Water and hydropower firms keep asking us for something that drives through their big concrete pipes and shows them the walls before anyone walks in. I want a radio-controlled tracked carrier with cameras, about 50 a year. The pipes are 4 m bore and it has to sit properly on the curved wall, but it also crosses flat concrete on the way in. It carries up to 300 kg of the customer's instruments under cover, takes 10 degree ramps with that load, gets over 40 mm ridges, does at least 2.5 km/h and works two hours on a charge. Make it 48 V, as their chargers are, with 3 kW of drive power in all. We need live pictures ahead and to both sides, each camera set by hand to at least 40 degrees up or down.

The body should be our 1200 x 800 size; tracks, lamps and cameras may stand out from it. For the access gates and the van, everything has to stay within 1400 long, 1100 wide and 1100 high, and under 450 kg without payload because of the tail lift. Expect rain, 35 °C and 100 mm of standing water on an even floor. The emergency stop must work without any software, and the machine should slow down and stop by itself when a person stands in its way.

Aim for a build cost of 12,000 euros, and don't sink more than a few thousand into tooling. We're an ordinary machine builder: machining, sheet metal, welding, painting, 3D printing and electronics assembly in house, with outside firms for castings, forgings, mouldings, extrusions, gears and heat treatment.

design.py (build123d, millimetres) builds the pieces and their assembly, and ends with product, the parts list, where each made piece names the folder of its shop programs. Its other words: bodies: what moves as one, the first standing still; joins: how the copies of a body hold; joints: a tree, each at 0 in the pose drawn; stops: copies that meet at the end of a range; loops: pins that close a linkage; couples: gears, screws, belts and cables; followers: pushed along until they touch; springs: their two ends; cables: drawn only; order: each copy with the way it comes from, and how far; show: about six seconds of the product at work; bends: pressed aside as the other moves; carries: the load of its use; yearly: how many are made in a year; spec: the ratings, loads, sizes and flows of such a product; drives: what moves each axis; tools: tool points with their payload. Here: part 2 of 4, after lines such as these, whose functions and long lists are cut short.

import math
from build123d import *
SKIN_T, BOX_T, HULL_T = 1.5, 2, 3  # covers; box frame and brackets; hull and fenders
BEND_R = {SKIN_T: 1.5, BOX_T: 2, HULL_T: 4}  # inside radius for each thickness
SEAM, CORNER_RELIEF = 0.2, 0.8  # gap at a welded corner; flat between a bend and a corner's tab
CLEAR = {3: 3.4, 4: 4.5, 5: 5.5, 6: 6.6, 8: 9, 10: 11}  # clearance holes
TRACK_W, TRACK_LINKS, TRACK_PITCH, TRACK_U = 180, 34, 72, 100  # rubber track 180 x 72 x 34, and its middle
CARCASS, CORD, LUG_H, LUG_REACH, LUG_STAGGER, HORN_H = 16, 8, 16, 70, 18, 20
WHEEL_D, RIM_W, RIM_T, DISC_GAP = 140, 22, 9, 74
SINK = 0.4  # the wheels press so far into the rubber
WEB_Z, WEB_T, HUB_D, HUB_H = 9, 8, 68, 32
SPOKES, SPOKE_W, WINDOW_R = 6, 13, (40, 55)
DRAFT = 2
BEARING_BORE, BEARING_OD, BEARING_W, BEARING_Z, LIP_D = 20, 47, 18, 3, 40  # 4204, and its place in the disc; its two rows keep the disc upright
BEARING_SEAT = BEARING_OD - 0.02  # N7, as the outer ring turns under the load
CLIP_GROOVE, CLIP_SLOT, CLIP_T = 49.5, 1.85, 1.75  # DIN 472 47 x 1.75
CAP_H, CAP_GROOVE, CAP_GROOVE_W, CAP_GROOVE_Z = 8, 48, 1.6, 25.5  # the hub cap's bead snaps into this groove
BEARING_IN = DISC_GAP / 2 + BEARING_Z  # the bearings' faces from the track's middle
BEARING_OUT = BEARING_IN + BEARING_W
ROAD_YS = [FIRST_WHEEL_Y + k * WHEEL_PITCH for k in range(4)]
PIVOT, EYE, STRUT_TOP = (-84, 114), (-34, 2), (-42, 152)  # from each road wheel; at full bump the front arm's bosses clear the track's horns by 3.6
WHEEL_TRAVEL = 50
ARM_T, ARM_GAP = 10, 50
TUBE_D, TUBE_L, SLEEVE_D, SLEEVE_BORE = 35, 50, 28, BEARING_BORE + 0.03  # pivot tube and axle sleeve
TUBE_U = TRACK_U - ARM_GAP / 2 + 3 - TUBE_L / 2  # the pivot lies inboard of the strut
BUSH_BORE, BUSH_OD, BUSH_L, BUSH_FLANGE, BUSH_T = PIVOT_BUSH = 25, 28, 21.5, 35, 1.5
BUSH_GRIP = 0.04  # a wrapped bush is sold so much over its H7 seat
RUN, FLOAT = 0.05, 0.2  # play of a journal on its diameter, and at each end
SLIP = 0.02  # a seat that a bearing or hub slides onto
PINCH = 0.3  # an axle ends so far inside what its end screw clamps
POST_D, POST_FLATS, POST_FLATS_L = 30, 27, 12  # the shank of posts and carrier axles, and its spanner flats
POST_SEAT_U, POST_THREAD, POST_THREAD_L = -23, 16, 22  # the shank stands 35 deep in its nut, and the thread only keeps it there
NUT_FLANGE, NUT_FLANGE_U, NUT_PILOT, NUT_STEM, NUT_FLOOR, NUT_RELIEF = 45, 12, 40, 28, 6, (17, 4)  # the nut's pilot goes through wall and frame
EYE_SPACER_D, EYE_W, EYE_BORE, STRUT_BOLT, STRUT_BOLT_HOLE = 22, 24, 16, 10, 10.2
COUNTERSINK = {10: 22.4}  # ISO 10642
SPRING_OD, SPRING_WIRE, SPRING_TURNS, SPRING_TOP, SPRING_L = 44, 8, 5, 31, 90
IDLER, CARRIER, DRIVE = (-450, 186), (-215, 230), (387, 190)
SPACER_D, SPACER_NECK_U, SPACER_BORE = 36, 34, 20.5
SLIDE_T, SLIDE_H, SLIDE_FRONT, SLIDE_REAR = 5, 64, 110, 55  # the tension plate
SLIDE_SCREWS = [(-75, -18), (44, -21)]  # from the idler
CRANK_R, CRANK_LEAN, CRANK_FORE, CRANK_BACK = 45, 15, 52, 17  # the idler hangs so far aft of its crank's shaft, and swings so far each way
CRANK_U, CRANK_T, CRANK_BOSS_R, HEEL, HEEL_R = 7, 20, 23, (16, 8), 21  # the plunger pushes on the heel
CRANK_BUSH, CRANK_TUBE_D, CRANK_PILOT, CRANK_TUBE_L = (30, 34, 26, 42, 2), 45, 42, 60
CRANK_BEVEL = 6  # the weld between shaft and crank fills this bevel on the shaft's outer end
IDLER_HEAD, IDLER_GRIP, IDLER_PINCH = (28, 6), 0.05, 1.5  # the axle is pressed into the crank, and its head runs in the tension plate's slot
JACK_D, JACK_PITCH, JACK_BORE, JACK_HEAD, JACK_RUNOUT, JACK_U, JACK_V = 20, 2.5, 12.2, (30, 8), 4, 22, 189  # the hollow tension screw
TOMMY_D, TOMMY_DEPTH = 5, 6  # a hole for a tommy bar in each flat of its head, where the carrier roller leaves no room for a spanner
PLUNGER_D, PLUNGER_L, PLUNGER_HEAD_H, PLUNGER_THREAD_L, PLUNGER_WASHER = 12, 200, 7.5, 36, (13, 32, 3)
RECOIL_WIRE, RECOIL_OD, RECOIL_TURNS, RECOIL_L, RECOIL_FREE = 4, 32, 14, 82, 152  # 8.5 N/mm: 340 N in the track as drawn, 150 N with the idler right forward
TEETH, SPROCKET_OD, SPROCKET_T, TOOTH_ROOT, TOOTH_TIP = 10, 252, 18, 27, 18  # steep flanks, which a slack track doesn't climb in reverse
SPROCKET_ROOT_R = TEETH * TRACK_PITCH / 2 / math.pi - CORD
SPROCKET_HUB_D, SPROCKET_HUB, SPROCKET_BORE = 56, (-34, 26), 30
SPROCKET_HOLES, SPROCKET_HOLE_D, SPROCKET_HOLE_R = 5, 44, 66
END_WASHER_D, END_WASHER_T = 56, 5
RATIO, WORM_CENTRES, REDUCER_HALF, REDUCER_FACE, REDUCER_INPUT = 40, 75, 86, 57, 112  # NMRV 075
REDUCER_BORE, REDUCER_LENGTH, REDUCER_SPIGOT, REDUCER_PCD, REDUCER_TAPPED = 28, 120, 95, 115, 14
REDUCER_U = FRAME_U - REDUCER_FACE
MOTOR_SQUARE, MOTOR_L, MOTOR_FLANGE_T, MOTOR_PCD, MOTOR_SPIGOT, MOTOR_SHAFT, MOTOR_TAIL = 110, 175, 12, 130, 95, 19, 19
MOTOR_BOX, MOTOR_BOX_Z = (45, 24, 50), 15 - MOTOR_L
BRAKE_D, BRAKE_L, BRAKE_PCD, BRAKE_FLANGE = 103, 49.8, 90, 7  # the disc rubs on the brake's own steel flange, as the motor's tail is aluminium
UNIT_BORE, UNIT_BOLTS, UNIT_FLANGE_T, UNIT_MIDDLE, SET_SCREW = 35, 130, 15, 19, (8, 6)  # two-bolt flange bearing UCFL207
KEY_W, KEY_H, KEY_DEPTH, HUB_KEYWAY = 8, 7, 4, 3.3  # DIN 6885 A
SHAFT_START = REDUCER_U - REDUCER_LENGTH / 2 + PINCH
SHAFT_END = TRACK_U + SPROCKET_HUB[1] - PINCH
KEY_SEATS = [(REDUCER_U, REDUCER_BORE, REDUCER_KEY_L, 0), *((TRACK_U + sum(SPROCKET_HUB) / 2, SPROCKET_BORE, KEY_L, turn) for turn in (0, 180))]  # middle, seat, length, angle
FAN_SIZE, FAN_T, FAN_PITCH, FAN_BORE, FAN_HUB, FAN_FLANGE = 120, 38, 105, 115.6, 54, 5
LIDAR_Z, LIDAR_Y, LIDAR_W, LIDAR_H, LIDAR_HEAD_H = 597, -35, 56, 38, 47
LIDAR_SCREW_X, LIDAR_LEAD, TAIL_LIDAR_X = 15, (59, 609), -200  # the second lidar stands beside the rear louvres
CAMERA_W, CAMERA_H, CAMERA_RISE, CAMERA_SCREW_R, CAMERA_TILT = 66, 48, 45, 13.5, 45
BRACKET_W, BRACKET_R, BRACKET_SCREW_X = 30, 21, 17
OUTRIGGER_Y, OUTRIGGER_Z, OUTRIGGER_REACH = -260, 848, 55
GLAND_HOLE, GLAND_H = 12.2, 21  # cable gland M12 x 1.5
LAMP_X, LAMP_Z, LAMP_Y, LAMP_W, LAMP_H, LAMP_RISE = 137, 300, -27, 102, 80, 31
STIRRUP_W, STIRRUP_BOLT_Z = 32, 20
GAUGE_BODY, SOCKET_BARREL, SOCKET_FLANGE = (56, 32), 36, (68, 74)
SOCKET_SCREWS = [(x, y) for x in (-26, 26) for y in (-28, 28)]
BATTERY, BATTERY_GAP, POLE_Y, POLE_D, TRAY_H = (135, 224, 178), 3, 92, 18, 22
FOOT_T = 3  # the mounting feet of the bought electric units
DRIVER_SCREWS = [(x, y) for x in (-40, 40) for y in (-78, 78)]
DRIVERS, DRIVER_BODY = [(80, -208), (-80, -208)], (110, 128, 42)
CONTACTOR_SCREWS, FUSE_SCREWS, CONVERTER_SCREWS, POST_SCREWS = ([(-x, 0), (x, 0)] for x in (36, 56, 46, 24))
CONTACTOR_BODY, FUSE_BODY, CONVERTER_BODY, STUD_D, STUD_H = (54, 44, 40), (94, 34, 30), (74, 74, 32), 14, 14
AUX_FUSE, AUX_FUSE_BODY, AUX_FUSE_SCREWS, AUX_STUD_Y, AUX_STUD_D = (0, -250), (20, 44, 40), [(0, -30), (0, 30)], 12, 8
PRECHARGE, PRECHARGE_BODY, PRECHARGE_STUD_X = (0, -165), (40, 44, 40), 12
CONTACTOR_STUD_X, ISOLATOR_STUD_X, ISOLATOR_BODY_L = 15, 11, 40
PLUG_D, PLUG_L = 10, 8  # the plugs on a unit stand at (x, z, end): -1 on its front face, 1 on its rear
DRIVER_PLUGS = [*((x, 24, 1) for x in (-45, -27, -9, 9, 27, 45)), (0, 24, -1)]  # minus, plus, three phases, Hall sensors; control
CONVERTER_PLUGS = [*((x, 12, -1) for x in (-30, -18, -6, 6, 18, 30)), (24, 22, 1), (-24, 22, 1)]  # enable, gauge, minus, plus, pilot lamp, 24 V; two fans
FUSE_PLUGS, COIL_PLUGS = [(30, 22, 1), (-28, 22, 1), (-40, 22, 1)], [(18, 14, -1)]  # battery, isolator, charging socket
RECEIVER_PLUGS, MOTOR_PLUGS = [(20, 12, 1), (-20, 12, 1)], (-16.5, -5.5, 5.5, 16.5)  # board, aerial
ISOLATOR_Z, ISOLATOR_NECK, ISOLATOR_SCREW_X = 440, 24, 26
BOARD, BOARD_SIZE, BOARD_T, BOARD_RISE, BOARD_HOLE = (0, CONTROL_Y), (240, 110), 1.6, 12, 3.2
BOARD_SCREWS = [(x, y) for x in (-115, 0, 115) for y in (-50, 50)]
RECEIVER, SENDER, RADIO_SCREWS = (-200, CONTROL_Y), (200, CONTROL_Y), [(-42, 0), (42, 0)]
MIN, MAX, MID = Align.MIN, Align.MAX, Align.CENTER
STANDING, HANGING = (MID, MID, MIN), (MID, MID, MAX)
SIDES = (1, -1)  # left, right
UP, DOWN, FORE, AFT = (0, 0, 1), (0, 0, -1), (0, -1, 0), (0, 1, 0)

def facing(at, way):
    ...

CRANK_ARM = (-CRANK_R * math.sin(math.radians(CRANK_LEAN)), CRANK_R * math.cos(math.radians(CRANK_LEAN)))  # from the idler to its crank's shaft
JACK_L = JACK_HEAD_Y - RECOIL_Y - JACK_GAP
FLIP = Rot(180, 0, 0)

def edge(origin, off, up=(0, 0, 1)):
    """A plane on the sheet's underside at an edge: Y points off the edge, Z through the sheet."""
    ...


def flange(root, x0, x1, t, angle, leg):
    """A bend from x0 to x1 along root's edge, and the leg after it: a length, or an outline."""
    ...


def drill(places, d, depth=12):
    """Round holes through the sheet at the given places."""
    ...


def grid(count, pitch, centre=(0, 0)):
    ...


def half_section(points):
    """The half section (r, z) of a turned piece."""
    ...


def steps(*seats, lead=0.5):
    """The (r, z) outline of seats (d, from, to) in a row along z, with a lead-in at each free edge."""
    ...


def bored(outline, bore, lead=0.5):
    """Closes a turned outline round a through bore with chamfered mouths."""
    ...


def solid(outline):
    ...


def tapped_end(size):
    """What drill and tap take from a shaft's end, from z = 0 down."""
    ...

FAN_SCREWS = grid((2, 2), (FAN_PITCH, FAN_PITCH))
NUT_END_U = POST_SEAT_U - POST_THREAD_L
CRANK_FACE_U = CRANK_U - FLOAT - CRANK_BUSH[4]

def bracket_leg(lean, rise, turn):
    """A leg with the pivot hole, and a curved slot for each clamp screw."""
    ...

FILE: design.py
def u_bracket(lean, rise, turn):
    half, back = CAMERA_W / 2 - BEND_R[BOX_T], BEND_R[BOX_T] + BOX_T
    with BuildPart() as bracket:
        Box(2 * half, BRACKET_W, BOX_T, align=STANDING)
        for side in SIDES:
            add(flange(edge((side * half, 0, 0), (side, 0, 0)), -BRACKET_W / 2, BRACKET_W / 2, BOX_T, 90, bracket_leg(side * lean, rise - back, turn)))
        drill([(side * BRACKET_SCREW_X, 0) for side in SIDES], CLEAR[5])
    return bracket.part


def make_camera_bracket():
    with BuildPart() as bracket:
        add(u_bracket(0, CAMERA_RISE, 0))
    return bracket.part


def make_outrigger_bracket():
    with BuildPart() as bracket:
        add(u_bracket(OUTRIGGER_REACH, OUTRIGGER_REACH, 90))
    return bracket.part


# ================================================================ running gear
AXLE_BOSS, PIVOT_BOSS, EYE_BOSS = ((0, 0), SLEEVE_D / 2 + 8, SLEEVE_D + SEAM), (PIVOT, TUBE_D / 2 + 4.5, TUBE_D + SEAM), (EYE, 14)  # centre, radius, hole


def arm_outline(*bosses):
    """About its road wheel's axle."""
    with BuildSketch() as outline:
        with BuildLine():
            add(loop_lines([boss[:2] for boss in bosses]))
        make_face()
        for centre, _, hole in bosses:
            with Locations(centre):
                Circle(hole / 2, mode=Mode.SUBTRACT)
    return outline.sketch


def make_arm_plate():
    with BuildPart() as plate:
        extrude(arm_outline(AXLE_BOSS, PIVOT_BOSS, (*EYE_BOSS, STRUT_BOLT)), amount=ARM_T)  # tapped for the strut's bolt
    return plate.part


def cheek_blank():
    with BuildPart() as blank:
        extrude(arm_outline(AXLE_BOSS, (*EYE_BOSS, STRUT_BOLT_HOLE)), amount=ARM_T)
    return blank.part


def make_arm_cheek():
    """The strut's bolt is sunk into its top face, clear of the wheel."""
    sink = (COUNTERSINK[STRUT_BOLT] - STRUT_BOLT_HOLE) / 2
    with BuildPart() as cheek:
        add(cheek_blank())
        with Locations((*EYE, ARM_T)):
            Cone(STRUT_BOLT_HOLE / 2, COUNTERSINK[STRUT_BOLT] / 2, sink, align=HANGING, mode=Mode.SUBTRACT)
    return cheek.part


def make_right_arm_cheek():
    with BuildPart() as cheek:
        add(mirror(make_arm_cheek(), Plane.XY.offset(ARM_T / 2), mode=Mode.PRIVATE))
    return cheek.part


def loop_turns(circles):
    """For a taut loop round circles (centre, radius), listed anticlockwise: the angle at which it leaves each one."""
    pairs = zip(circles, circles[1:] + circles[:1])
    return [math.degrees(math.atan2(b[1] - a[1], b[0] - a[0]) - math.acos((ra - rb) / math.dist(a, b))) % 360 for (a, ra), (b, rb) in pairs]


def loop_lines(circles):
    """That loop's arcs and straights, in order from the first circle."""
    leaves, lines = loop_turns(circles), []
    spot = lambda circle, angle: Vector(*circle[0]) + Vector(circle[1], 0).rotate(Axis.Z, angle)
    for k, circle in enumerate(circles):
        start, sweep = leaves[k - 1], (leaves[k] - leaves[k - 1]) % 360
        lines.append(Edge.make_three_point_arc(*(spot(circle, start + sweep * f) for f in (0, 0.5, 1))))
        lines.append(Edge.make_line(spot(circle, leaves[k]), spot(circles[(k + 1) % len(circles)], leaves[k])))
    return lines


PIVOT_HALF = TUBE_L / 2 + BUSH_T + FLOAT
EYE_HALF = EYE_W / 2 + FLOAT
PIVOT_TUBE = bored(steps((TUBE_D, -TUBE_L / 2, TUBE_L / 2)), BUSH_OD, BUSH_T)  # the chamfers clear the radius under the bushes' flanges
AXLE_SLEEVE = bored(steps((SLEEVE_D, -BEARING_IN, BEARING_IN)), SLEEVE_BORE)
STRUT_SLEEVE = bored(steps((EYE_BORE - RUN, -ARM_GAP / 2, ARM_GAP / 2), lead=0.3), STRUT_BOLT_HOLE, 0.3)
WHEEL_AXLE = steps((BEARING_BORE - SLIP, PINCH - BEARING_OUT, BEARING_OUT - PINCH))


def stub_outline(shank_u, *seats):
    """A post or axle along u: thread, shank, and the seats beyond it."""
    return steps((POST_THREAD, NUT_END_U, POST_SEAT_U), (POST_D - SLIP, POST_SEAT_U, shank_u), *seats, lead=0.8)


COLLAR_U, SEAT_U, CRANK_OUT_U = TUBE_U - PIVOT_HALF, TRACK_U - BEARING_OUT, CRANK_U + CRANK_T
PIVOT_POST = stub_outline(COLLAR_U, (BUSH_BORE - RUN, COLLAR_U, TUBE_U + PIVOT_HALF))
STRUT_POST = stub_outline(TRACK_U - EYE_HALF, (EYE_BORE - RUN, TRACK_U - EYE_HALF, TRACK_U + EYE_HALF))
CARRIER_AXLE = stub_outline(SPACER_NECK_U, (SLEEVE_D, SPACER_NECK_U + 1, SEAT_U), (BEARING_BORE - SLIP, SEAT_U, TRACK_U + BEARING_OUT - PINCH))
ROOT_FLATS_U, TIP_FLATS_U = NUT_FLANGE_U + 0.5, TRACK_U - EYE_HALF - POST_FLATS_L - 4  # the strut's post has its flats where it bends least
IDLER_AXLE = steps((IDLER_HEAD[0], CRANK_U - IDLER_HEAD[1], CRANK_U), (BEARING_BORE + IDLER_GRIP, CRANK_U, CRANK_OUT_U - 2), (BEARING_BORE - SLIP, CRANK_OUT_U, TRACK_U + BEARING_OUT - IDLER_PINCH))
IDLER_SPACER = steps((SPACER_D, CRANK_OUT_U, SPACER_NECK_U), (SLEEVE_D, SPACER_NECK_U, SEAT_U))
CRANK_END_U = CRANK_FACE_U - CRANK_TUBE_L - CRANK_BUSH[4] - FLOAT
CRANK_JOURNAL = (CRANK_BUSH[0] - RUN, CRANK_END_U, CRANK_OUT_U)
CRANK_SHAFT = steps(CRANK_JOURNAL, lead=1)[:2] + steps(CRANK_JOURNAL, lead=CRANK_BEVEL)[2:]
TENSION_SCREW = steps((JACK_D, -JACK_L, 0), (JACK_HEAD[0] + 5, 0, JACK_HEAD[1]), lead=1.5)  # turned from hexagon bar
TOMMY_HOLES = [Rot(0, 0, turn) * facing((0, JACK_HEAD[0] / 2, JACK_HEAD[1] / 2), AFT) for turn in range(0, 360, 60)]
EYE_SPACER_L = ARM_GAP / 2 - EYE_HALF
EYE_SPACER_BORE = EYE_BORE + 0.5
SHAFT_SHOULDERS = (REDUCER_U + REDUCER_LENGTH / 2, TRACK_U + SPROCKET_HUB[0])  # the reducer's hollow output and the sprocket are clamped against them
DRIVE_SHAFT = steps((REDUCER_BORE - SLIP, SHAFT_START, SHAFT_SHOULDERS[0]), (UNIT_BORE - SLIP, *SHAFT_SHOULDERS), (SPROCKET_BORE - SLIP, SHAFT_SHOULDERS[1], SHAFT_END), lead=0.4)


def make_pivot_tube():
    with BuildPart() as tube:
        revolve(half_section(PIVOT_TUBE), Axis.Z)
    return tube.part


def make_axle_sleeve():
    with BuildPart() as sleeve:
        revolve(half_section(AXLE_SLEEVE), Axis.Z)
    return sleeve.part


def make_strut_sleeve():
    with BuildPart() as sleeve:
        revolve(half_section(STRUT_SLEEVE), Axis.Z)
    return sleeve.part


def make_wheel_axle():
    with BuildPart() as axle:
        revolve(half_section(solid(WHEEL_AXLE)), Axis.Z)
        with Locations(*[turn * Pos(0, 0, WHEEL_AXLE[-1][1]) for turn in (Rot(), FLIP)]):
            add(tapped_end(8), mode=Mode.SUBTRACT)
    return axle.part


def make_eye_spacer():
    with BuildPart() as spacer:
        revolve(half_section(bored(steps((EYE_SPACER_D, -EYE_SPACER_L / 2, EYE_SPACER_L / 2)), EYE_SPACER_BORE)), Axis.Z)
    return spacer.part


def stub(outline, end_screw, flats_u):
    """It screws into the hull from outside, by the flats on its shank."""
    with BuildPart() as post:
        revolve(half_section(solid(outline)), Axis.Z)
        with Locations((0, 0, outline[-1][1])):
            add(tapped_end(end_screw), mode=Mode.SUBTRACT)
        with Locations(*[(0, way * POST_FLATS, flats_u) for way in SIDES]):
            Box(2 * POST_D, POST_FLATS, POST_FLATS_L, align=STANDING, mode=Mode.SUBTRACT)
    return post.part


def make_pivot_post():
    with BuildPart() as post:
        add(stub(PIVOT_POST, 10, ROOT_FLATS_U))
    return post.part


def make_strut_post():
    with BuildPart() as post:
        add(stub(STRUT_POST, 8, TIP_FLATS_U))
    return post.part


def make_carrier_axle():
    with BuildPart() as axle:
        add(stub(CARRIER_AXLE, 8, ROOT_FLATS_U))
    return axle.part


def make_idler_axle():
    """One bolt under the hub cap draws its head against the crank and clamps spacer, bearings and sleeve to it."""
    with BuildPart() as axle:
        revolve(half_section(solid(IDLER_AXLE)), Axis.Z)
        with Locations((0, 0, IDLER_AXLE[-1][1])):
            add(tapped_end(12), mode=Mode.SUBTRACT)
    return axle.part


def make_idler_crank():
    """About the idler's axle."""
    with BuildPart() as crank:
        with BuildSketch():
            for end, r in ((CRANK_ARM, CRANK_BOSS_R), (HEEL, HEEL_R)):
                with BuildLine():
                    add(loop_lines([((0, 0), HEEL_R), (end, r)]))
                make_face()
            Circle(BEARING_BORE / 2, mode=Mode.SUBTRACT)  # reamed
            with Locations(CRANK_ARM):
                Circle((CRANK_BUSH[0] + SEAM) / 2, mode=Mode.SUBTRACT)
        extrude(amount=CRANK_T)
    return crank.part


def make_crank_shaft():
    with BuildPart() as shaft:
        revolve(half_section(solid(CRANK_SHAFT)), Axis.Z)
        with Locations(Pos(0, 0, CRANK_END_U) * FLIP):
            add(tapped_end(10), mode=Mode.SUBTRACT)
    return shaft.part


def make_tension_screw():
    """From under its head along -z. It guides the plunger, and its nose is the idler's back stop."""
    with BuildPart() as screw:
        revolve(half_section(bored(TENSION_SCREW, JACK_BORE)), Axis.Z)
        with BuildSketch():
            RegularPolygon(JACK_HEAD[0] / 2, 6, major_radius=False)
        extrude(amount=JACK_L, both=True, mode=Mode.INTERSECT)
        with Locations(*TOMMY_HOLES):
            Cylinder(TOMMY_D / 2, TOMMY_DEPTH, align=HANGING, mode=Mode.SUBTRACT)
            with Locations((0, 0, -TOMMY_DEPTH)):
                Cone(0, TOMMY_D / 2, 0.3 * TOMMY_D, align=HANGING, mode=Mode.SUBTRACT)
    return screw.part


def make_plunger_washer():
    with BuildPart() as washer:
        add(ring(*PLUNGER_WASHER))
    return washer.part


def make_tension_spring():
    with BuildPart() as spring:
        add(ring(RECOIL_OD - 2 * RECOIL_WIRE, RECOIL_OD, RECOIL_L))
    return spring.part


def make_idler_spacer():
    with BuildPart() as spacer:
        revolve(half_section(bored(IDLER_SPACER, SPACER_BORE)), Axis.Z)
    return spacer.part


def make_stub_sleeve():
    with BuildPart() as sleeve:
        revolve(half_section(bored(steps((SLEEVE_D, -BEARING_IN, BEARING_IN)), SPACER_BORE)), Axis.Z)
    return sleeve.part


def make_tension_plate():
    """About the idler. The front end of its slot stops the crank."""
    with BuildPart() as plate:
        with BuildSketch():
            with Locations(((SLIDE_REAR - SLIDE_FRONT) / 2, 0)):
                RectangleRounded(SLIDE_FRONT + SLIDE_REAR, SLIDE_H, 4)
            swing = CenterArc(CRANK_ARM, CRANK_R, 270 + CRANK_LEAN - CRANK_FORE + 0.5, CRANK_FORE + CRANK_BACK)
            SlotArc(swing, IDLER_HEAD[0] + 0.8, mode=Mode.SUBTRACT)
            with Locations(CRANK_ARM):
                Circle(CRANK_PILOT / 2 + 4, mode=Mode.SUBTRACT)  # clear of the crank tube's weld
            with Locations(*SLIDE_SCREWS):
                Circle(CLEAR[8] / 2, mode=Mode.SUBTRACT)
        extrude(amount=SLIDE_T)
    return plate.part


TREAD = steps((WHEEL_D, 0, RIM_W), lead=1.5)


def wheel_section(stock=0):
    """The cast section, parted on the web's inner face, with stock on the tread and on the faces that are turned."""
    lean = lambda z: abs(z - WEB_Z) * math.tan(math.radians(DRAFT))
    rim, hub, top = WHEEL_D / 2 - RIM_T, HUB_D / 2, WEB_Z + WEB_T
    low, high, crown = -stock, RIM_W + stock, HUB_H + stock
    tread = [(WHEEL_D / 2 + stock + 0.5 - lean(z), z) for z in (low, WEB_Z, high)] if stock else TREAD
    with BuildSketch() as section:
        Polygon((0, low), (hub - lean(low), low), (hub, WEB_Z), (rim, WEB_Z), (rim + lean(low), low), *tread,
                (rim + lean(high), high), (rim + lean(top), top), (hub - lean(top), top), (hub - lean(crown), crown), (0, crown), align=None)
        fillet(section.vertices().filter_by(lambda p: 1 < p.Y < top + 1 and p.X < rim + 1 and p.Y > WEB_Z - 1), 3)
    return Plane.XZ * section.sketch


def wheel_windows():
    """The drafted windows between the spokes."""
    with BuildPart() as windows:
        with BuildSketch(Plane.XY.offset(WEB_Z)) as ring:
            Circle(WINDOW_R[1])
            Circle(WINDOW_R[0], mode=Mode.SUBTRACT)
            with PolarLocations(sum(WINDOW_R) / 2, SPOKES, 90):
                Rectangle(WHEEL_D / 4, SPOKE_W, mode=Mode.SUBTRACT)
            fillet(ring.vertices(), 4)
        extrude(amount=WEB_T, taper=-DRAFT)
    return windows.part


CLIP_Z = BEARING_Z + BEARING_W


def make_wheel_disc():
    seat, groove = BEARING_SEAT / 2, CLIP_GROOVE / 2
    with BuildPart() as disc:
        revolve(wheel_section(), Axis.Z)
        add(wheel_windows(), mode=Mode.SUBTRACT)
        revolve(half_section([(0, 0), (LIP_D / 2, 0), (LIP_D / 2, BEARING_Z), (seat, BEARING_Z), (seat, CLIP_Z), (groove, CLIP_Z), (groove, CLIP_Z + CLIP_SLOT),
                              (seat, CLIP_Z + CLIP_SLOT), (seat, HUB_H - 1), (seat + 1, HUB_H), (0, HUB_H)]), Axis.Z, mode=Mode.SUBTRACT)
        with Locations((0, 0, CAP_GROOVE_Z)):
            Cylinder(CAP_GROOVE / 2, CAP_GROOVE_W, align=STANDING, mode=Mode.SUBTRACT)
    return disc.part


def sprocket_casting(stock=0):
    """Parted in the middle of its teeth, with stock on the hub's ends."""
    foot, tip = SPROCKET_ROOT_R - 3, SPROCKET_OD / 2
    with BuildPart() as casting:
        with BuildSketch() as outline:
            Circle(SPROCKET_ROOT_R)
            with PolarLocations(0, TEETH):
                Polygon((foot, -TOOTH_ROOT / 2), (tip, -TOOTH_TIP / 2), (tip, TOOTH_TIP / 2), (foot, TOOTH_ROOT / 2), align=None)
            fillet(outline.vertices(), 4)
        extrude(amount=SPROCKET_T / 2, taper=DRAFT)
        with PolarLocations(SPROCKET_HOLE_R, SPROCKET_HOLES):
            Cone(SPROCKET_HOLE_D / 2, SPROCKET_HOLE_D / 2 + SPROCKET_T / 2 * math.tan(math.radians(DRAFT)), SPROCKET_T / 2, align=STANDING, mode=Mode.SUBTRACT)
        mirror(about=Plane.XY)
        low, high, hub = SPROCKET_HUB[0] - stock, SPROCKET_HUB[1] + stock, SPROCKET_HUB_D / 2
        lean = lambda z: abs(z) * math.tan(math.radians(DRAFT))
        revolve(half_section([(0, low), (hub + 1 - lean(low), low), (hub + 1, 0), (hub + 1 - lean(high), high), (0, high)]), Axis.Z)
        fillet(casting.edges().filter_by(GeomType.CIRCLE).filter_by(lambda e: abs(abs(e.arc_center.Z) - SPROCKET_T / 2) < 0.01 and abs(e.radius - hub) < 2), 4)
    return casting.part


def make_sprocket():
    r = SPROCKET_BORE / 2
    with BuildPart() as sprocket:
        add(sprocket_casting())
        low, high = SPROCKET_HUB
        revolve(half_section([(0, low), (r + 0.6, low), (r, low + 0.6), (r, high - 0.6), (r + 0.6, high), (0, high)]), Axis.Z, mode=Mode.SUBTRACT)
        Box(2 * (r + HUB_KEYWAY), KEY_W, SPROCKET_OD, mode=Mode.SUBTRACT)
    return sprocket.part


def make_end_washer():
    with BuildPart() as washer:
        Cylinder(END_WASHER_D / 2, END_WASHER_T, align=STANDING)
        drill([(0, 0)], CLEAR[10])
    return washer.part


KEY_PLACES = [Rot(0, 0, turn) * Plane((d / 2 - KEY_DEPTH, 0, u), (0, 0, 1), (1, 0, 0)).location for u, d, _, turn in KEY_SEATS]


def make_drive_shaft():
    with BuildPart() as shaft:
        revolve(half_section(solid(DRIVE_SHAFT)), Axis.Z)
        with Locations(Pos(0, 0, SHAFT_END), Pos(0, 0, SHAFT_START) * FLIP):
            add(tapped_end(10), mode=Mode.SUBTRACT)
        for place, (_, _, length, _) in zip(KEY_PLACES, KEY_SEATS):
            with BuildSketch(Plane(place)):
                SlotOverall(length, KEY_W)
            extrude(amount=KEY_H, mode=Mode.SUBTRACT)
    return shaft.part


def make_control_board():
    with BuildPart() as board:
        with BuildSketch():
            Rectangle(*BOARD_SIZE)
        extrude(amount=BOARD_T)
        drill(BOARD_SCREWS, BOARD_HOLE)
    return board.part


# ================================================================ bought: track, struts, bearings
TRACK_WHEELS = [(DRIVE, SPROCKET_ROOT_R), *((at, WHEEL_D / 2 - SINK) for at in (CARRIER, IDLER, (ROAD_YS[0], 0), (ROAD_YS[-1], 0)))]
TOOTH_TURN = loop_turns(TRACK_WHEELS)[-1] + 180 / TEETH  # the first tooth stands half a pitch past where the track meets the sprocket


def make_track():
    """About its middle plane, in y and v. The cords lie on the pitch line; the sprocket's teeth enter between the embedded bars."""
    lines = loop_lines([(at, r + CORD) for at, r in TRACK_WHEELS])
    cord, half = Wire(lines), TRACK_W / 2

    def link(pitches, shift=0):
        f = (pitches / TRACK_LINKS + shift / cord.length) % 1
        return Location(Plane(cord.position_at(f), cord.tangent_at(f), (0, 0, -1)))  # X along, Y outward

    links = range(TRACK_LINKS)
    with BuildPart() as track:
        for line in lines:
            with BuildSketch(Plane(line @ 0, (0, 0, 1), line % 0)):
                edge_out, edge_in, out = CARCASS - CORD - 2, 5 - CORD, CARCASS - CORD
                Polygon((-half, edge_in), (-60, -CORD), (60, -CORD), (half, edge_in), (half, edge_out), (LUG_REACH, out), (-LUG_REACH, out), (-half, edge_out), align=None)
            if line.geom_type == GeomType.LINE:
                extrude(amount=line.length)
            else:
                revolve(axis=Axis(line.arc_center, (0, 0, 1)), revolution_arc=math.degrees(line.length / line.radius))
        rise = CARCASS - CORD + LUG_H + 1.2
        lug = Solid.make_wedge(58, rise, 75, 8, 2, 50, LUG_REACH - 13).moved(Pos(-29, -1, 13))
        horn = Solid.make_wedge(38, HORN_H + 4, 21, 12, 8, 26, 20).moved(Pos(0, 4 - CORD, 0) * FLIP * Pos(-19, 0, 4 - DISC_GAP / 2))
        other = Rot(0, 180, 0)
        add([link(k, way * LUG_STAGGER / 2) * turn * lug for k in links for way, turn in zip(SIDES, (Rot(), other))] + [link(k) * turn * horn for k in links for turn in (Rot(), other)])
        with Locations(*[link(k + 0.5) for k in links]):
            Box(34, 2 * CARCASS, SPROCKET_T + 4, mode=Mode.SUBTRACT)
        with BuildSketch():  # the lugs bend with the band
            with BuildLine():
                add(loop_lines([(at, r + CARCASS + LUG_H) for at, r in TRACK_WHEELS]))
            make_face()
        extrude(amount=TRACK_W, both=True, mode=Mode.INTERSECT)
    return track.part


STRUT_L = math.dist(STRUT_TOP, EYE)
ARM_L = math.hypot(*PIVOT)
ARM_SWING = math.degrees(math.asin(PIVOT[1] / ARM_L) - math.asin((PIVOT[1] - WHEEL_TRAVEL) / ARM_L))
EYE_AT_BUMP = Vector(*PIVOT) + (Vector(*EYE) - Vector(*PIVOT)).rotate(Axis.Z, ARM_SWING)
STROKE = STRUT_L - (Vector(*STRUT_TOP) - EYE_AT_BUMP).length
DAMPER_END, PISTON_H, ROD_D, BUFFER = 86, 8, 10, (22, 14)  # the rubber buffer takes the last 14 of the wheel's travel
BUFFER_Z = 4 - SPRING_TOP - SPRING_L
BUFFER_GAP = -DAMPER_END - BUFFER_Z - BUFFER[1]
PISTON_ROOM = PISTON_H + STROKE + 4  # so the piston never bottoms


def strut_eye(z):
    with Locations(Pos(0, 0, z) * Rot(0, 90, 0)):
        Cylinder(EYE_BORE / 2 + 5, EYE_W)
        Cylinder(EYE_BORE / 2, EYE_W, mode=Mode.SUBTRACT)


def make_strut_body():
    """From its top eye down along -z: damper tube with the preload ring."""
    ring, cup = SPRING_OD / 2, DAMPER_END - 6
    with BuildPart() as body:
        revolve(half_section([(0, -10), (9, -10), (13, -16), (13, 7 - SPRING_TOP), (ring - 2, 7 - SPRING_TOP), (ring, 5 - SPRING_TOP), (ring, -SPRING_TOP), (13, -SPRING_TOP), (13, -DAMPER_END),
                              (ROD_D / 2 + 0.03, -DAMPER_END), (ROD_D / 2 + 0.03, -cup), (10, -cup), (10, PISTON_ROOM - cup), (0, PISTON_ROOM - cup)]), Axis.Z)
        with Locations((0, 0, 3 - SPRING_TOP)), PolarLocations(ring, 8, 22.5):
            Box(4, 4, 10, mode=Mode.SUBTRACT)  # for the hook spanner
        strut_eye(0)
    return body.part


def make_strut_rod():
    """Piston, rod, spring seat and lower eye, in the body's coordinates."""
    seat, cup = -SPRING_TOP - SPRING_L, 6 - DAMPER_END
    with BuildPart() as rod:
        revolve(half_section([(0, 10 - STRUT_L), (7, 10 - STRUT_L), (9, seat - 8), (SPRING_OD / 2, seat - 3), (SPRING_OD / 2, seat), (13, seat), (13, seat + 4), (ROD_D / 2, seat + 4),
                              (ROD_D / 2, cup), (9.97, cup), (9.97, cup + PISTON_H), (0, cup + PISTON_H)]), Axis.Z)
        strut_eye(-STRUT_L)
    return rod.part

def make_strut_spring():
    r, rise = (SPRING_OD - SPRING_WIRE) / 2, SPRING_L - SPRING_WIRE
    with BuildPart() as spring:
        with BuildLine() as coil:
            Helix(rise / SPRING_TURNS, rise, r, center=(0, 0, SPRING_WIRE / 2))
        with BuildSketch(Plane(coil.line @ 0, z_dir=coil.line % 0)):
            Circle(SPRING_WIRE / 2)
        sweep(is_frenet=True)
    return spring.part


def ring(bore, d, height, z=0):
    with BuildPart() as piece:
        with Locations((0, 0, z)):
            Cylinder(d / 2, height, align=STANDING)
            Cylinder(bore / 2, height, align=STANDING, mode=Mode.SUBTRACT)
    return piece.part


def make_bearing_inner_ring():
    return ring(BEARING_BORE, 28.6, BEARING_W)


def make_bearing_outer_ring():
    with BuildPart() as outer:
        add(ring(28.7, BEARING_OD, BEARING_W))
        chamfer(outer.edges().filter_by(GeomType.CIRCLE).group_by(SortBy.RADIUS)[-1], 0.6)
        with Locations((0, 0, 0), (0, 0, BEARING_W)):
            Cylinder(20.5, 0.6, mode=Mode.SUBTRACT)  # the seals lie a little deep
    return outer.part


def make_circlip():
    outer = CLIP_GROOVE / 2
    with BuildPart() as clip:
        with BuildSketch():
            Circle(outer)
            with Locations((0, -0.9)):
                Circle(outer - 3.5, mode=Mode.SUBTRACT)
            with Locations((-6.2, -20.3), (6.2, -20.3)):
                Circle(3)
                Circle(1.25, mode=Mode.SUBTRACT)  # for the pliers
            Rectangle(7.3, 2 * outer, align=(MID, MAX), mode=Mode.SUBTRACT)
        extrude(amount=CLIP_T)
    return clip.part


def make_hub_cap():
    r, bead, top = BEARING_SEAT / 2, CAP_GROOVE_Z + CAP_H - HUB_H, CAP_H + 2
    with BuildPart() as cap:
        revolve(half_section([(r - 1.5, 0), (r - 0.5, 0), (r, bead), (r + 0.4, bead + 0.9), (r + 0.4, bead + CAP_GROOVE_W - 0.3), (r, bead + CAP_GROOVE_W), (r, CAP_H),
                              (r - 2, top), (r - 5, top), (r - 6, top - 1.2), (r - 10, top - 1.2), (r - 11, top), (0, top),
                              (0, top - 1), (r - 13, top - 1), (r - 12, CAP_H - 0.7), (r - 1.5, CAP_H - 0.7)]), Axis.Z)
        with Locations((r, 0, CAP_H)):
            Box(2, 7, 2, align=HANGING, mode=Mode.SUBTRACT)  # for the screwdriver that lifts it
    return cap.part


def flanged_bush(bore, d, length, flange_d, t):
    r = (d + BUSH_GRIP) / 2
    with BuildPart() as bush:
        revolve(half_section([(bore / 2, t - length), (r - 0.2, t - length), (r, t - length + 0.6), (r, 0), (flange_d / 2, 0), (flange_d / 2, t), (bore / 2 + 0.8, t), (bore / 2, t - 0.8)]), Axis.Z)
    return bush.part


def make_bearing_unit_housing():
    with BuildPart() as housing:
        with BuildSketch():
            with BuildLine():
                add(loop_lines([((UNIT_BOLTS / 2, 0), 15.5), ((0, 0), 45), ((-UNIT_BOLTS / 2, 0), 15.5), ((0, 0), 45)]))
            make_face()
        extrude(amount=UNIT_FLANGE_T)
        with Locations((0, 0, UNIT_FLANGE_T)):
            Cone(43, 41.8, 19, align=STANDING)
        with Locations(Pos(0, 0, 25) * Rot(0, 0, 90) * Rot(0, 90, 0)):
            Cylinder(3, 52, align=STANDING)  # grease nipple
        revolve(half_section([(0, 0), (39, 0), (39, 5), (33, 5), (33, 9), (36, 9), (36, 29), (33, 29), (33, 34), (0, 34)]), Axis.Z, mode=Mode.SUBTRACT)
        drill([(side * UNIT_BOLTS / 2, 0) for side in SIDES], 16, 3 * UNIT_FLANGE_T)
    return housing.part


def make_bearing_unit_outer_ring():
    return ring(46.2, 72, 20, UNIT_MIDDLE - 10)


SET_SCREWS = [Rot(0, 0, turn) * Pos(UNIT_BORE / 2 + SET_SCREW[1], 0, 38) * Rot(0, 90, 0) for turn in (60, 180)]


def make_bearing_unit_inner_ring():
    with BuildPart() as inner:
        add(ring(UNIT_BORE, 46.1, 42.9, UNIT_MIDDLE - 17.5))
        drill(SET_SCREWS, SET_SCREW[0], 3 * SET_SCREW[1])
    return inner.part


def parallel_key(length):
    with BuildPart() as key:
        with BuildSketch():
            SlotOverall(length, KEY_W)
        extrude(amount=KEY_H)
    return key.part


# ================================================================ bought: reducer, motor, brake
def circle_of(d, count, start):
    return [(d / 2 * math.cos(a), d / 2 * math.sin(a)) for a in (math.radians(start + 360 * k / count) for k in range(count))]


REDUCER_SCREWS, MOTOR_SCREWS, BRAKE_SCREWS = circle_of(REDUCER_PCD, 4, 45), circle_of(MOTOR_PCD, 4, 45), circle_of(BRAKE_PCD, 3, 270)
INPUT_FLANGE = Location(Plane((-REDUCER_INPUT, WORM_CENTRES, 0), (0, 0, -1), (1, 0, 0)))  # on the reducer: Z along the worm, into the case
INPUT_FLANGE_T, WORM_D = 14, 30
WORM_WHEEL_R = WORM_CENTRES - WORM_D / 2 - 0.5


def make_reducer_case():
    """About its output: X toward the tail, Y up the wall."""
    with BuildPart() as case:
        with BuildSketch():
            with Locations((0, -REDUCER_HALF)):
                RectangleRounded(2 * REDUCER_HALF, REDUCER_HALF + WORM_CENTRES + 44, 14, align=(MID, MIN))
        extrude(amount=45, both=True)
        with Locations(*[(0, y, z) for y in (WORM_CENTRES + 12, WORM_CENTRES + 22, WORM_CENTRES + 32) for z in (-45, 45)]):
            Box(130, 5, 14, mode=Mode.SUBTRACT)  # cooling ribs
        Cylinder(70, 2 * REDUCER_FACE)
        Cylinder(REDUCER_SPIGOT / 2, REDUCER_LENGTH - 1)
        with Locations((40, WORM_CENTRES + 44, 0)):
            Cylinder(7, 16, rotation=(90, 0, 0))  # breather
        with Locations(INPUT_FLANGE):
            Cylinder(42, 30, align=STANDING)
        with BuildSketch(Plane(INPUT_FLANGE)):
            RectangleRounded(MOTOR_SQUARE, MOTOR_SQUARE, 8)
            with Locations(*MOTOR_SCREWS):
                Circle(4, mode=Mode.SUBTRACT)
        extrude(amount=INPUT_FLANGE_T)
        with Locations(INPUT_FLANGE):
            Cylinder(MOTOR_SPIGOT / 2, 4, align=STANDING, mode=Mode.SUBTRACT)
            Cylinder(14, 5, align=STANDING, mode=Mode.SUBTRACT)
        with Locations(INPUT_FLANGE * Pos(0, 0, 4.9)):
            Cylinder(17.55, 185.1, align=STANDING, mode=Mode.SUBTRACT)
        Cylinder(22.55, REDUCER_LENGTH, mode=Mode.SUBTRACT)
        Cylinder(WORM_WHEEL_R + 3, 28.2, mode=Mode.SUBTRACT)
        drill([(x, y, side * REDUCER_FACE) for x, y in REDUCER_SCREWS for side in SIDES], 8, 2 * REDUCER_TAPPED)
    return case.part


def make_reducer_wheel():
    with BuildPart() as wheel:
        Cylinder(22.5, REDUCER_LENGTH)
        Cylinder(WORM_WHEEL_R, 28)
        Cylinder(REDUCER_BORE / 2, REDUCER_LENGTH, mode=Mode.SUBTRACT)
        Box(REDUCER_BORE / 2 + HUB_KEYWAY, KEY_W, REDUCER_LENGTH, align=(MIN, MID, MID), mode=Mode.SUBTRACT)
    return wheel.part


def make_reducer_worm():
    """From the input flange along z."""
    with BuildPart() as worm:
        revolve(half_section(solid([(17.5, 5), (17.5, 55), (WORM_D / 2, 55), (WORM_D / 2, 170), (17.5, 170), (17.5, 189.9)])), Axis.Z)
        Cylinder(MOTOR_SHAFT / 2, 40, align=STANDING, mode=Mode.SUBTRACT)
        Box(6, MOTOR_SHAFT / 2 + 2.8, 40, align=(MID, MIN, MIN), mode=Mode.SUBTRACT)
    return worm.part


def make_motor_stator():
    """Flange face on z = 0, the body behind it."""
    with BuildPart() as motor:
        with BuildSketch():
            RectangleRounded(MOTOR_SQUARE, MOTOR_SQUARE, 8)
            with Locations(*MOTOR_SCREWS):
                Circle(CLEAR[8] / 2, mode=Mode.SUBTRACT)
        extrude(amount=-MOTOR_FLANGE_T)
        with BuildSketch():
            RegularPolygon(MOTOR_SQUARE / 2, 8, major_radius=False, rotation=22.5)
        extrude(amount=-MOTOR_L)
        with Locations((0, 0, -MOTOR_L / 2)), PolarLocations(MOTOR_SQUARE / 2, 2), GridLocations(0, 10, 1, 4):
            Box(8, 5, MOTOR_L - 60, mode=Mode.SUBTRACT)  # fins
        with Locations((0, MOTOR_SQUARE / 2, MOTOR_BOX_Z)):
            Box(*MOTOR_BOX, align=(MID, MIN, MIN))  # socket box for phases and Hall sensors
        with Locations(*[(x, (MOTOR_SQUARE + MOTOR_BOX[1]) / 2, MOTOR_BOX_Z) for x in MOTOR_PLUGS]):
            Cylinder(PLUG_D / 2, PLUG_L, align=HANGING)
        Cylinder(MOTOR_SPIGOT / 2, 3, align=STANDING)
        revolve(half_section(solid([(10.05, -MOTOR_L), (10.05, 29.9 - MOTOR_L), (30.5, 29.9 - MOTOR_L), (30.5, -29.9), (10.05, -29.9), (10.05, 3)])), Axis.Z, mode=Mode.SUBTRACT)
        drill([(x, y, -MOTOR_L) for x, y in BRAKE_SCREWS], 5, 24)
    return motor.part


def make_motor_rotor():
    with BuildPart() as rotor:
        revolve(half_section(solid([(MOTOR_TAIL / 2, -MOTOR_L - BRAKE_FLANGE - 22), (MOTOR_TAIL / 2, -MOTOR_L), (10, -MOTOR_L), (10, 30 - MOTOR_L), (30, 30 - MOTOR_L), (30, -30), (10, -30), (10, 3), (MOTOR_SHAFT / 2, 3), (MOTOR_SHAFT / 2, 40)])), Axis.Z)
        with Locations((0, 0, 8)):
            Box(6, MOTOR_SHAFT / 2 + 2.5, 28, align=(MID, MIN, MIN))  # keys, fitted as sold
        with Locations((0, 0, -MOTOR_L - BRAKE_FLANGE - 19)):
            Box(6, MOTOR_TAIL / 2 + 2.5, 16, align=(MID, MIN, MIN))
    return rotor.part


def make_brake_body():
    with BuildPart() as brake:
        add(ring(31, BRAKE_D, BRAKE_L - BRAKE_FLANGE - 13.2, BRAKE_FLANGE + 13.2))
        chamfer(brake.edges().group_by(Axis.Z)[-1], 1)
        add(ring(31, BRAKE_D - 1, 6, BRAKE_FLANGE + 7))  # armature plate
        add(ring(31, BRAKE_D, BRAKE_FLANGE))
        with Locations(*BRAKE_SCREWS):
            Cylinder(4.5, BRAKE_FLANGE + 14, align=STANDING)
        drill(BRAKE_SCREWS, 5.3, 3 * BRAKE_L)
    return brake.part


def make_brake_disc():
    with BuildPart() as disc:
        Cylinder(39.5, 7, align=STANDING)
        Cylinder(15, 20, align=STANDING)
        Cylinder(MOTOR_TAIL / 2, 20, align=STANDING, mode=Mode.SUBTRACT)
        Box(6, MOTOR_TAIL / 2 + 2.8, 20, align=(MID, MIN, MIN), mode=Mode.SUBTRACT)
    return disc.part


# ================================================================ bought: lamps, sensors, controls
def make_lamp_stirrup():
    with BuildPart() as stirrup:
        with BuildSketch(Plane.YZ) as cheek:
            Rectangle(24, STIRRUP_BOLT_Z + 9, align=(MID, MIN))
            fillet(cheek.vertices().group_by(Axis.Y)[-1], 8)
            with Locations((0, STIRRUP_BOLT_Z)):
                Circle(CLEAR[6] / 2, mode=Mode.SUBTRACT)
        extrude(amount=STIRRUP_W / 2, both=True)
        with Locations((0, 0, 2)):
            Box(STIRRUP_W - 4, 30, 40, align=STANDING, mode=Mode.SUBTRACT)
        drill([(0, 0)], CLEAR[8])
    return stirrup.part


LAMP_FACE = Plane((0, -14, LAMP_RISE + LAMP_H / 2), (1, 0, 0), (0, -1, 0))
LENS, LENS_R, LENS_H, LENS_T = (LAMP_W - 6, LAMP_H - 6), 14, 8, 2.5  # it stands out from the housing
LEDS = grid((5, 5), (16.5, 12.6))


def make_lamp_housing():
    with BuildPart() as lamp:
        with BuildSketch(LAMP_FACE):
            RectangleRounded(LAMP_W, LAMP_H, 17)
        extrude(amount=-18)
        fillet(lamp.edges().group_by(Axis.Y)[0], 1.5)
        with BuildSketch(LAMP_FACE.offset(-18)), GridLocations(9, 0, 9, 1):
            Rectangle(3, LAMP_H - 18)  # fins
        extrude(amount=-14)
        with Locations((0, -3, 11)):
            Box(STIRRUP_W - 4, 20, LAMP_RISE - 10, align=STANDING)
        drill([facing((0, 0, STIRRUP_BOLT_Z), (1, 0, 0))], CLEAR[6], STIRRUP_W)
    return lamp.part


def make_lamp_reflector():
    top = LAMP_FACE.offset(LENS_H - LENS_T)
    with BuildPart() as reflector:
        with BuildSketch(LAMP_FACE):
            RectangleRounded(LENS[0] - 2 * LENS_T, LENS[1] - 2 * LENS_T, LENS_R - LENS_T)
        extrude(amount=LENS_H - LENS_T)
        with Locations(top.offset(-5)), Locations(*LEDS):
            Cone(2.5, 6, 5, align=STANDING, mode=Mode.SUBTRACT)
            Cylinder(1.6, 2, align=STANDING)
    return reflector.part


def make_lamp_lens():
    with BuildPart() as lens:
        with BuildSketch(LAMP_FACE):
            RectangleRounded(*LENS, LENS_R)
        extrude(amount=LENS_H)
        fillet(lens.edges().group_by(Axis.Y)[0], 2.5)
        with BuildSketch(LAMP_FACE):
            RectangleRounded(LENS[0] - 2 * LENS_T, LENS[1] - 2 * LENS_T, LENS_R - LENS_T)
        extrude(amount=LENS_H - LENS_T, mode=Mode.SUBTRACT)
        with Locations(LAMP_FACE.offset(LENS_H)), Locations(*LEDS):  # an optic is moulded in over each LED
            Cone(5.2, 5.8, 1.8, align=HANGING, mode=Mode.SUBTRACT)
            Cone(3, 1.5, 1.8, align=HANGING)
    return lens.part


CAMERA_FACE = Plane((0, -27, -1), (1, 0, 0), (0, -1, 0))
CAMERA_SCREWS = [facing((side * CAMERA_W / 2, 0, z), (side, 0, 0)) for side in SIDES for z in (-CAMERA_SCREW_R, 0, CAMERA_SCREW_R)]


def make_camera_case():
    """About its tilt axis, looking toward -y."""
    top = CAMERA_H / 2
    with BuildPart() as camera:
        with BuildSketch(Plane.YZ):
            with BuildLine():
                Polyline((16, top), (-46, top), (-46, top - 5), (-38, top - 5), (-30, 8), (-29, -top), (16, -top))
                ThreePointArc((16, -top), (26, 0), (16, top))
            make_face()
        extrude(amount=CAMERA_W / 2, both=True)
        fillet(camera.edges().filter_by(Axis.Y).filter_by(lambda e: e.length > 40), 4)
        with BuildSketch(CAMERA_FACE):
            RectangleRounded(CAMERA_W - 7, CAMERA_H - 9, 4)
        extrude(amount=20, mode=Mode.SUBTRACT)  # under the sun hood
        with Locations((0, 34, 0)):
            Cylinder(79, 2 * CAMERA_H, mode=Mode.INTERSECT)  # the hood's arched peak
        with BuildSketch(CAMERA_FACE):
            RectangleRounded(47, 30, 3)
        extrude(amount=-2, mode=Mode.SUBTRACT)
        drill(CAMERA_SCREWS, 4, 15)
    return camera.part


def make_camera_window():
    with BuildPart() as window:
        with BuildSketch(CAMERA_FACE):
            RectangleRounded(47, 30, 3)
        extrude(amount=-2)
        with Locations(CAMERA_FACE):
            Cylinder(7, 1.6, mode=Mode.SUBTRACT)  # lens
            with GridLocations(34, 7, 2, 4):
                Cylinder(2.2, 1, mode=Mode.SUBTRACT)  # infrared lamps
    return window.part


LIDAR_FACE = Plane((0, -LIDAR_W / 2, LIDAR_H / 2), (1, 0, 0), (0, -1, 0))


def make_lidar_base():
    with BuildPart() as base:
        with BuildSketch():
            RectangleRounded(LIDAR_W, LIDAR_W, 4)
        extrude(amount=LIDAR_H)
        with Locations(LIDAR_FACE):
            Box(30, 18, 3, mode=Mode.SUBTRACT)
        with Locations((LIDAR_W / 2, -10, 14)):
            Box(6, 16, 10, mode=Mode.SUBTRACT)  # service port
        drill([facing((LIDAR_W / 2, 18, LIDAR_H - 12), (1, 0, 0))], 7, 2)  # vent plug
        drill([(side * LIDAR_SCREW_X, 0) for side in SIDES], 4, 20)
    return base.part


def make_lidar_head():
    with BuildPart() as head:
        with BuildSketch():
            RectangleRounded(LIDAR_W, LIDAR_W, 4)
        extrude(amount=5)
        chamfer(head.edges().group_by(Axis.Z)[-1], 3)
        revolve(half_section([(0, 5), (22, 5), (18.5, LIDAR_HEAD_H - 12), (19, LIDAR_HEAD_H - 12), (18.5, LIDAR_HEAD_H), (0, LIDAR_HEAD_H)]), Axis.Z)  # the window, and the cap above it
        fillet(head.edges().group_by(Axis.Z)[-1], 2)
    return head.part


def make_lidar_display():
    with BuildPart() as display:
        with Locations(LIDAR_FACE):
            Box(30, 18, 1.5, align=HANGING)
            drill([(-8, -4), (8, -4)], 3, 1)
            with Locations((0, 4)):
                Box(20, 3, 1, mode=Mode.SUBTRACT)
    return display.part


def make_stop_body():
    with BuildPart() as body:
        Cylinder(29.5 / 2, 11, align=STANDING)
        fillet(body.edges().group_by(Axis.Z)[-1], 1.2)
        Cylinder(11, 13, align=HANGING)
        drill([(0, 0, 11)], 18.3)
    return body.part


def make_stop_head():
    with BuildPart() as head:
        with Locations((0, 0, 20)):
            Cylinder(20, 15, align=STANDING)
        fillet(head.edges().group_by(Axis.Z)[-1], 5)
        with Locations((0, 0, 10)):
            Cylinder(9, 10, align=STANDING)
    return head.part


def make_stop_contacts():
    with BuildPart() as contacts:
        with Locations((0, 0, -13)):
            Box(29.5, 29.5, 6, align=HANGING)
        with Locations((0, 0, -19)), GridLocations(10, 0, 2, 1):
            Box(9.7, 38, 28, align=HANGING)
    return contacts.part


def panel_nut(thread, flats, height):
    with BuildPart() as nut:
        with BuildSketch():
            RegularPolygon(flats / 2, 6, major_radius=False)
            Circle(thread / 2, mode=Mode.SUBTRACT)
        extrude(amount=height)
    return nut.part


def make_power_button():
    with BuildPart() as button:
        revolve(half_section([(0, -34), (8, -34), (8, -22), (11, -22), (11, 0), (15, 0), (15, 6), (13.5, 8), (10.5, 8), (10.5, 6), (10, 6), (10, 9), (0, 9.5)]), Axis.Z)
    return button.part


def make_pilot_lamp():
    with BuildPart() as lamp:
        revolve(half_section([(0, -22), (6, -22), (6, 0), (8, 0), (8, 1), (5, 2.5), (0, 3)]), Axis.Z)
    return lamp.part


def make_gauge():
    with BuildPart() as gauge:
        with BuildSketch():
            RectangleRounded(GAUGE_BODY[0] + 8, GAUGE_BODY[1] + 8, 3)
        extrude(amount=3)
        Box(*GAUGE_BODY, 20, align=HANGING)
        with BuildSketch(Plane.XZ):  # two sprung barbs catch behind the deck
            Polygon(*[(way * (GAUGE_BODY[0] / 2 + out), z - HULL_T) for way, out, z in ((1, 0.9, 0), (-1, 0.9, 0), (-1, 0, -6), (1, 0, -6))], align=None)
        extrude(amount=5, both=True)
        with Locations((0, 0, 3)):
            Box(40, 20, 1, align=HANGING, mode=Mode.SUBTRACT)
    return gauge.part


def make_gauge_glass():
    with BuildPart() as glass:
        Box(40, 20, 1, align=STANDING)
    return glass.part


def make_charging_socket():
    with BuildPart() as socket:
        with BuildSketch():
            RectangleRounded(*SOCKET_FLANGE, 8)
        extrude(amount=4)
        Cylinder(24, 16, align=STANDING)
        Cylinder(SOCKET_BARREL / 2, 28, align=HANGING)
        drill(SOCKET_SCREWS, CLEAR[4])
    return socket.part


def make_socket_cap():
    with BuildPart() as cap:
        with Locations((0, 0, 16)):
            Cylinder(28, 10, align=STANDING)
        fillet(cap.edges().group_by(Axis.Z)[-1], 3)
        with Locations((0, 30, 4)):
            Box(22, 10, 20, align=STANDING)  # its hinge
    return cap.part


# ================================================================ bought: electrics
def make_battery():
    with BuildPart() as battery:
        with BuildSketch():
            RectangleRounded(*BATTERY[:2], 6)
        extrude(amount=BATTERY[2])
        chamfer(battery.edges().group_by(Axis.Z)[0], 4)
        with Locations(*[(0, way * POLE_Y, BATTERY[2]) for way in SIDES]):
            Cylinder(POLE_D / 2, 14, align=STANDING)  # poles with their lugs and boots
    return battery.part


def foot(width, length, screws, size):
    with BuildSketch() as plate:
        RectangleRounded(width, length, 4)
        with Locations(*screws):
            Circle(CLEAR[size] / 2, mode=Mode.SUBTRACT)
    return plate.sketch


def plugs(body, spots):
    with Locations(*[facing((x, end * body[1] / 2, z), (0, end, 0)) for x, z, end in spots]):
        Cylinder(PLUG_D / 2, 2 * PLUG_L)


def make_motor_driver():
    with BuildPart() as driver:
        extrude(foot(110, 172, DRIVER_SCREWS, 5), amount=FOOT_T)
        Box(*DRIVER_BODY, align=STANDING)
        with Locations((0, 0, DRIVER_BODY[2])), GridLocations(11, 0, 9, 1):
            Box(6, 100, 20, mode=Mode.SUBTRACT)  # fins
        plugs(DRIVER_BODY, DRIVER_PLUGS)
    return driver.part


def make_contactor():
    with BuildPart() as contactor:
        extrude(foot(86, 44, CONTACTOR_SCREWS, 5), amount=FOOT_T)
        Box(*CONTACTOR_BODY, align=STANDING)
        with Locations(*[(side * CONTACTOR_STUD_X, 0, CONTACTOR_BODY[2]) for side in SIDES]):
            Cylinder(STUD_D / 2, STUD_H, align=STANDING)  # main studs with their lugs
        plugs(CONTACTOR_BODY, COIL_PLUGS)
    return contactor.part


def make_minus_post():
    with BuildPart() as post:
        extrude(foot(62, 26, POST_SCREWS, 5), amount=FOOT_T)
        Cylinder(13, STUD_H, align=STANDING)
        Cylinder(STUD_D / 2, 3 * STUD_H, align=STANDING)
    return post.part


def make_fuse_holder():
    with BuildPart() as holder:
        extrude(foot(126, 34, FUSE_SCREWS, 5), amount=FOOT_T)
        Box(*FUSE_BODY, align=STANDING)
        chamfer(holder.edges().group_by(Axis.Z)[-1], 1.5)
        plugs(FUSE_BODY, FUSE_PLUGS)
    return holder.part


def make_auxiliary_fuse():
    with BuildPart() as holder:
        extrude(foot(AUX_FUSE_BODY[0] + 2, 74, AUX_FUSE_SCREWS, 5), amount=FOOT_T)
        Box(*AUX_FUSE_BODY, align=STANDING)
        with Locations(*[(0, way * AUX_STUD_Y, AUX_FUSE_BODY[2]) for way in SIDES]):
            Cylinder(AUX_STUD_D / 2, STUD_H, align=STANDING)  # studs with their lugs
    return holder.part


PRECHARGE_PLUG = (0, -13)


def make_precharge_relay():
    with BuildPart() as relay:
        extrude(foot(PRECHARGE_BODY[0] + 2, 74, AUX_FUSE_SCREWS, 5), amount=FOOT_T)
        Box(*PRECHARGE_BODY, align=STANDING)
        with Locations(*[(side * PRECHARGE_STUD_X, AUX_STUD_Y, PRECHARGE_BODY[2]) for side in SIDES]):
            Cylinder(AUX_STUD_D / 2, STUD_H, align=STANDING)  # studs with their lugs
        with Locations((*PRECHARGE_PLUG, PRECHARGE_BODY[2])):
            Cylinder(PLUG_D / 2, PLUG_L, align=STANDING)  # the coil's plug
    return relay.part


def make_fan_frame():
    """Its outlet lies on z = 0."""
    with BuildPart() as frame:
        with BuildSketch(Plane.XY, Plane.XY.offset(FAN_T - FAN_FLANGE)):
            RectangleRounded(FAN_SIZE, FAN_SIZE, 6)
        extrude(amount=FAN_FLANGE)
        Cylinder(FAN_SIZE / 2 - 0.2, FAN_T, align=STANDING)
        Cylinder(FAN_BORE / 2, FAN_T, align=STANDING, mode=Mode.SUBTRACT)
        Cylinder(FAN_HUB / 2, 4.5, align=STANDING)
        with PolarLocations(FAN_HUB / 2 - 1, 4):
            Box((FAN_BORE - FAN_HUB) / 2 + 2, 4.6, 4.5, align=(MIN, MID, MIN))  # struts
        Cylinder(4, 25, align=STANDING)  # spindle
        drill(FAN_SCREWS, 4.3, 2 * FAN_T)
    return frame.part


def make_fan_rotor():
    with BuildPart() as rotor:
        with PolarLocations(FAN_HUB / 2 - 6, 5), Locations(Pos(0, 0, 21) * Rot(40, 0, 0)):
            Box(FAN_BORE / 2, 40, 1.5, align=(MIN, MID, MID))
        Cylinder(FAN_BORE / 2 - 1.5, FAN_T, align=STANDING, mode=Mode.INTERSECT)
        with Locations((0, 0, 5)):
            Cylinder(FAN_HUB / 2, FAN_T - 5.5, align=STANDING)
        Cylinder(4.03, 25.1, align=STANDING, mode=Mode.SUBTRACT)
    return rotor.part


def make_converter():
    with BuildPart() as converter:
        extrude(foot(106, 74, CONVERTER_SCREWS, 5), amount=FOOT_T)
        Box(*CONVERTER_BODY, align=STANDING)
        with Locations((0, 0, CONVERTER_BODY[2])), GridLocations(9, 0, 7, 1):
            Box(5, 74, 14, mode=Mode.SUBTRACT)  # fins
        plugs(CONVERTER_BODY, CONVERTER_PLUGS)
    return converter.part


def make_isolator():
    """Seats on the inside of the wall at z = 0; its knob passes out through the hole."""
    with BuildPart() as isolator:
        with BuildSketch():
            SlotOverall(2 * ISOLATOR_SCREW_X + 16, 44)
        extrude(amount=-10)
        Cylinder(21, ISOLATOR_BODY_L, align=HANGING)
        Cylinder(ISOLATOR_NECK / 2, 12, align=STANDING)
        Box(8, 22, 26, align=STANDING)
        with Locations(*[(side * ISOLATOR_STUD_X, 0, -ISOLATOR_BODY_L) for side in SIDES]):
            Cylinder(STUD_D / 2, STUD_H, align=HANGING)  # studs
        drill([(side * ISOLATOR_SCREW_X, 0) for side in SIDES], 5, 20)
    return isolator.part


def radio_case(body, spots):
    with BuildPart() as case:
        extrude(foot(96, body[1], RADIO_SCREWS, 4), amount=FOOT_T)
        Box(*body, align=STANDING)
        chamfer(case.edges().group_by(Axis.Z)[-1], 2)
        plugs(body, spots)
    return case.part


def make_aerial():
    with BuildPart() as aerial:
        revolve(half_section([(0, -12), (6, -12), (6, 0), (13, 0), (13, 8), (6, 16), (4.5, 65), (0, 68)]), Axis.Z)
    return aerial.part


def make_gland_body(bore):
    """Its sealing ring lies on the panel at z = 0; the dome nut is drawn shut on its cable."""
    with BuildPart() as gland:
        revolve(half_section([(0, -7), (6, -7), (6, 0), (7.4, 0), (7.4, 15), (6.4, 19), (4.7, GLAND_H), (0, GLAND_H)]), Axis.Z)
        with BuildSketch(Plane.XY.offset(1), Plane.XY.offset(8)):
            RegularPolygon(7.5, 6, major_radius=False)
        extrude(amount=5)
        drill([(0, 0)], bore, 3 * GLAND_H)
    return gland.part


def grommet(hole, bore, t):
    """Outer face of the panel on z = 0."""
    r, lip = hole / 2, hole / 2 + 1.5 + hole / 40
    with BuildPart() as soft:
        revolve(half_section([(bore / 2, -t - 1.5), (lip - 1, -t - 1.5), (lip, -t), (r, -t), (r, 0), (lip, 0), (lip - 1, 1.5), (bore / 2, 1.5)]), Axis.Z)
    return soft.part


# ================================================================ bought: fasteners
CAP_HEAD = {3: (5.5, 2.5), 4: (7, 3), 5: (8.5, 4), 6: (10, 5), 8: (13, 6), 10: (16, 8)}  # ISO 4762: head, key
BUTTON_HEAD = {4: (7.6, 2.2, 2.5), 5: (9.5, 2.75, 3), 6: (10.5, 3.3, 4), 8: (14, 4.4, 5), 10: (17.5, 5.5, 6)}  # ISO 7380: head, height, key
HEX_HEAD = {8: (13, 5.3), 12: (18, PLUNGER_HEAD_H)}  # ISO 4017: flats, height
LOCK_NUT = {4: (7, 3.2, 5), 6: (10, 5.2, 7), 8: (13, 6.8, 9.2), 12: (18, 10.8, 14.4)}  # ISO 10511: flats, hexagon, height
HIGH_NUT = {8: (13, 7.5)}  # ISO 4033: flats, height
FLANGE_BOLT = (12, 20, 16, 11.5, 26.6)  # DIN 6921: thread, length, flats, head, flange
WASHER = {6: (6.4, 18, 1.6), 8: (8.4, 24, 2), 10: (10.5, 30, 2.5)}  # ISO 7093: bore, outside, thickness
WEDGE_WASHER = (13, 25.4, 3.4)  # a locking pair for M12
WAVE_WASHER = (4.3, 9, 0.5)  # DIN 137 M4, drawn flat


def shank(d, length):
    return [(0, -length), (d / 2 - 0.4, -length), (d / 2, 0.4 - length), (d / 2, 0)]


def socketed(outline, key, depth):
    with BuildPart() as screw:
        revolve(half_section(outline), Axis.Z)
        with BuildSketch(Plane.XY.offset(outline[-1][1])):
            RegularPolygon(key / 2, 6, major_radius=False)
        extrude(amount=-depth, mode=Mode.SUBTRACT)
    return screw.part


def cap_screw(d, length):
    head, key = CAP_HEAD[d]
    return socketed(shank(d, length) + [(head / 2, 0), (head / 2, 0.9 * d), (head / 2 - 0.1 * d, d), (0, d)], key, 0.55 * d)
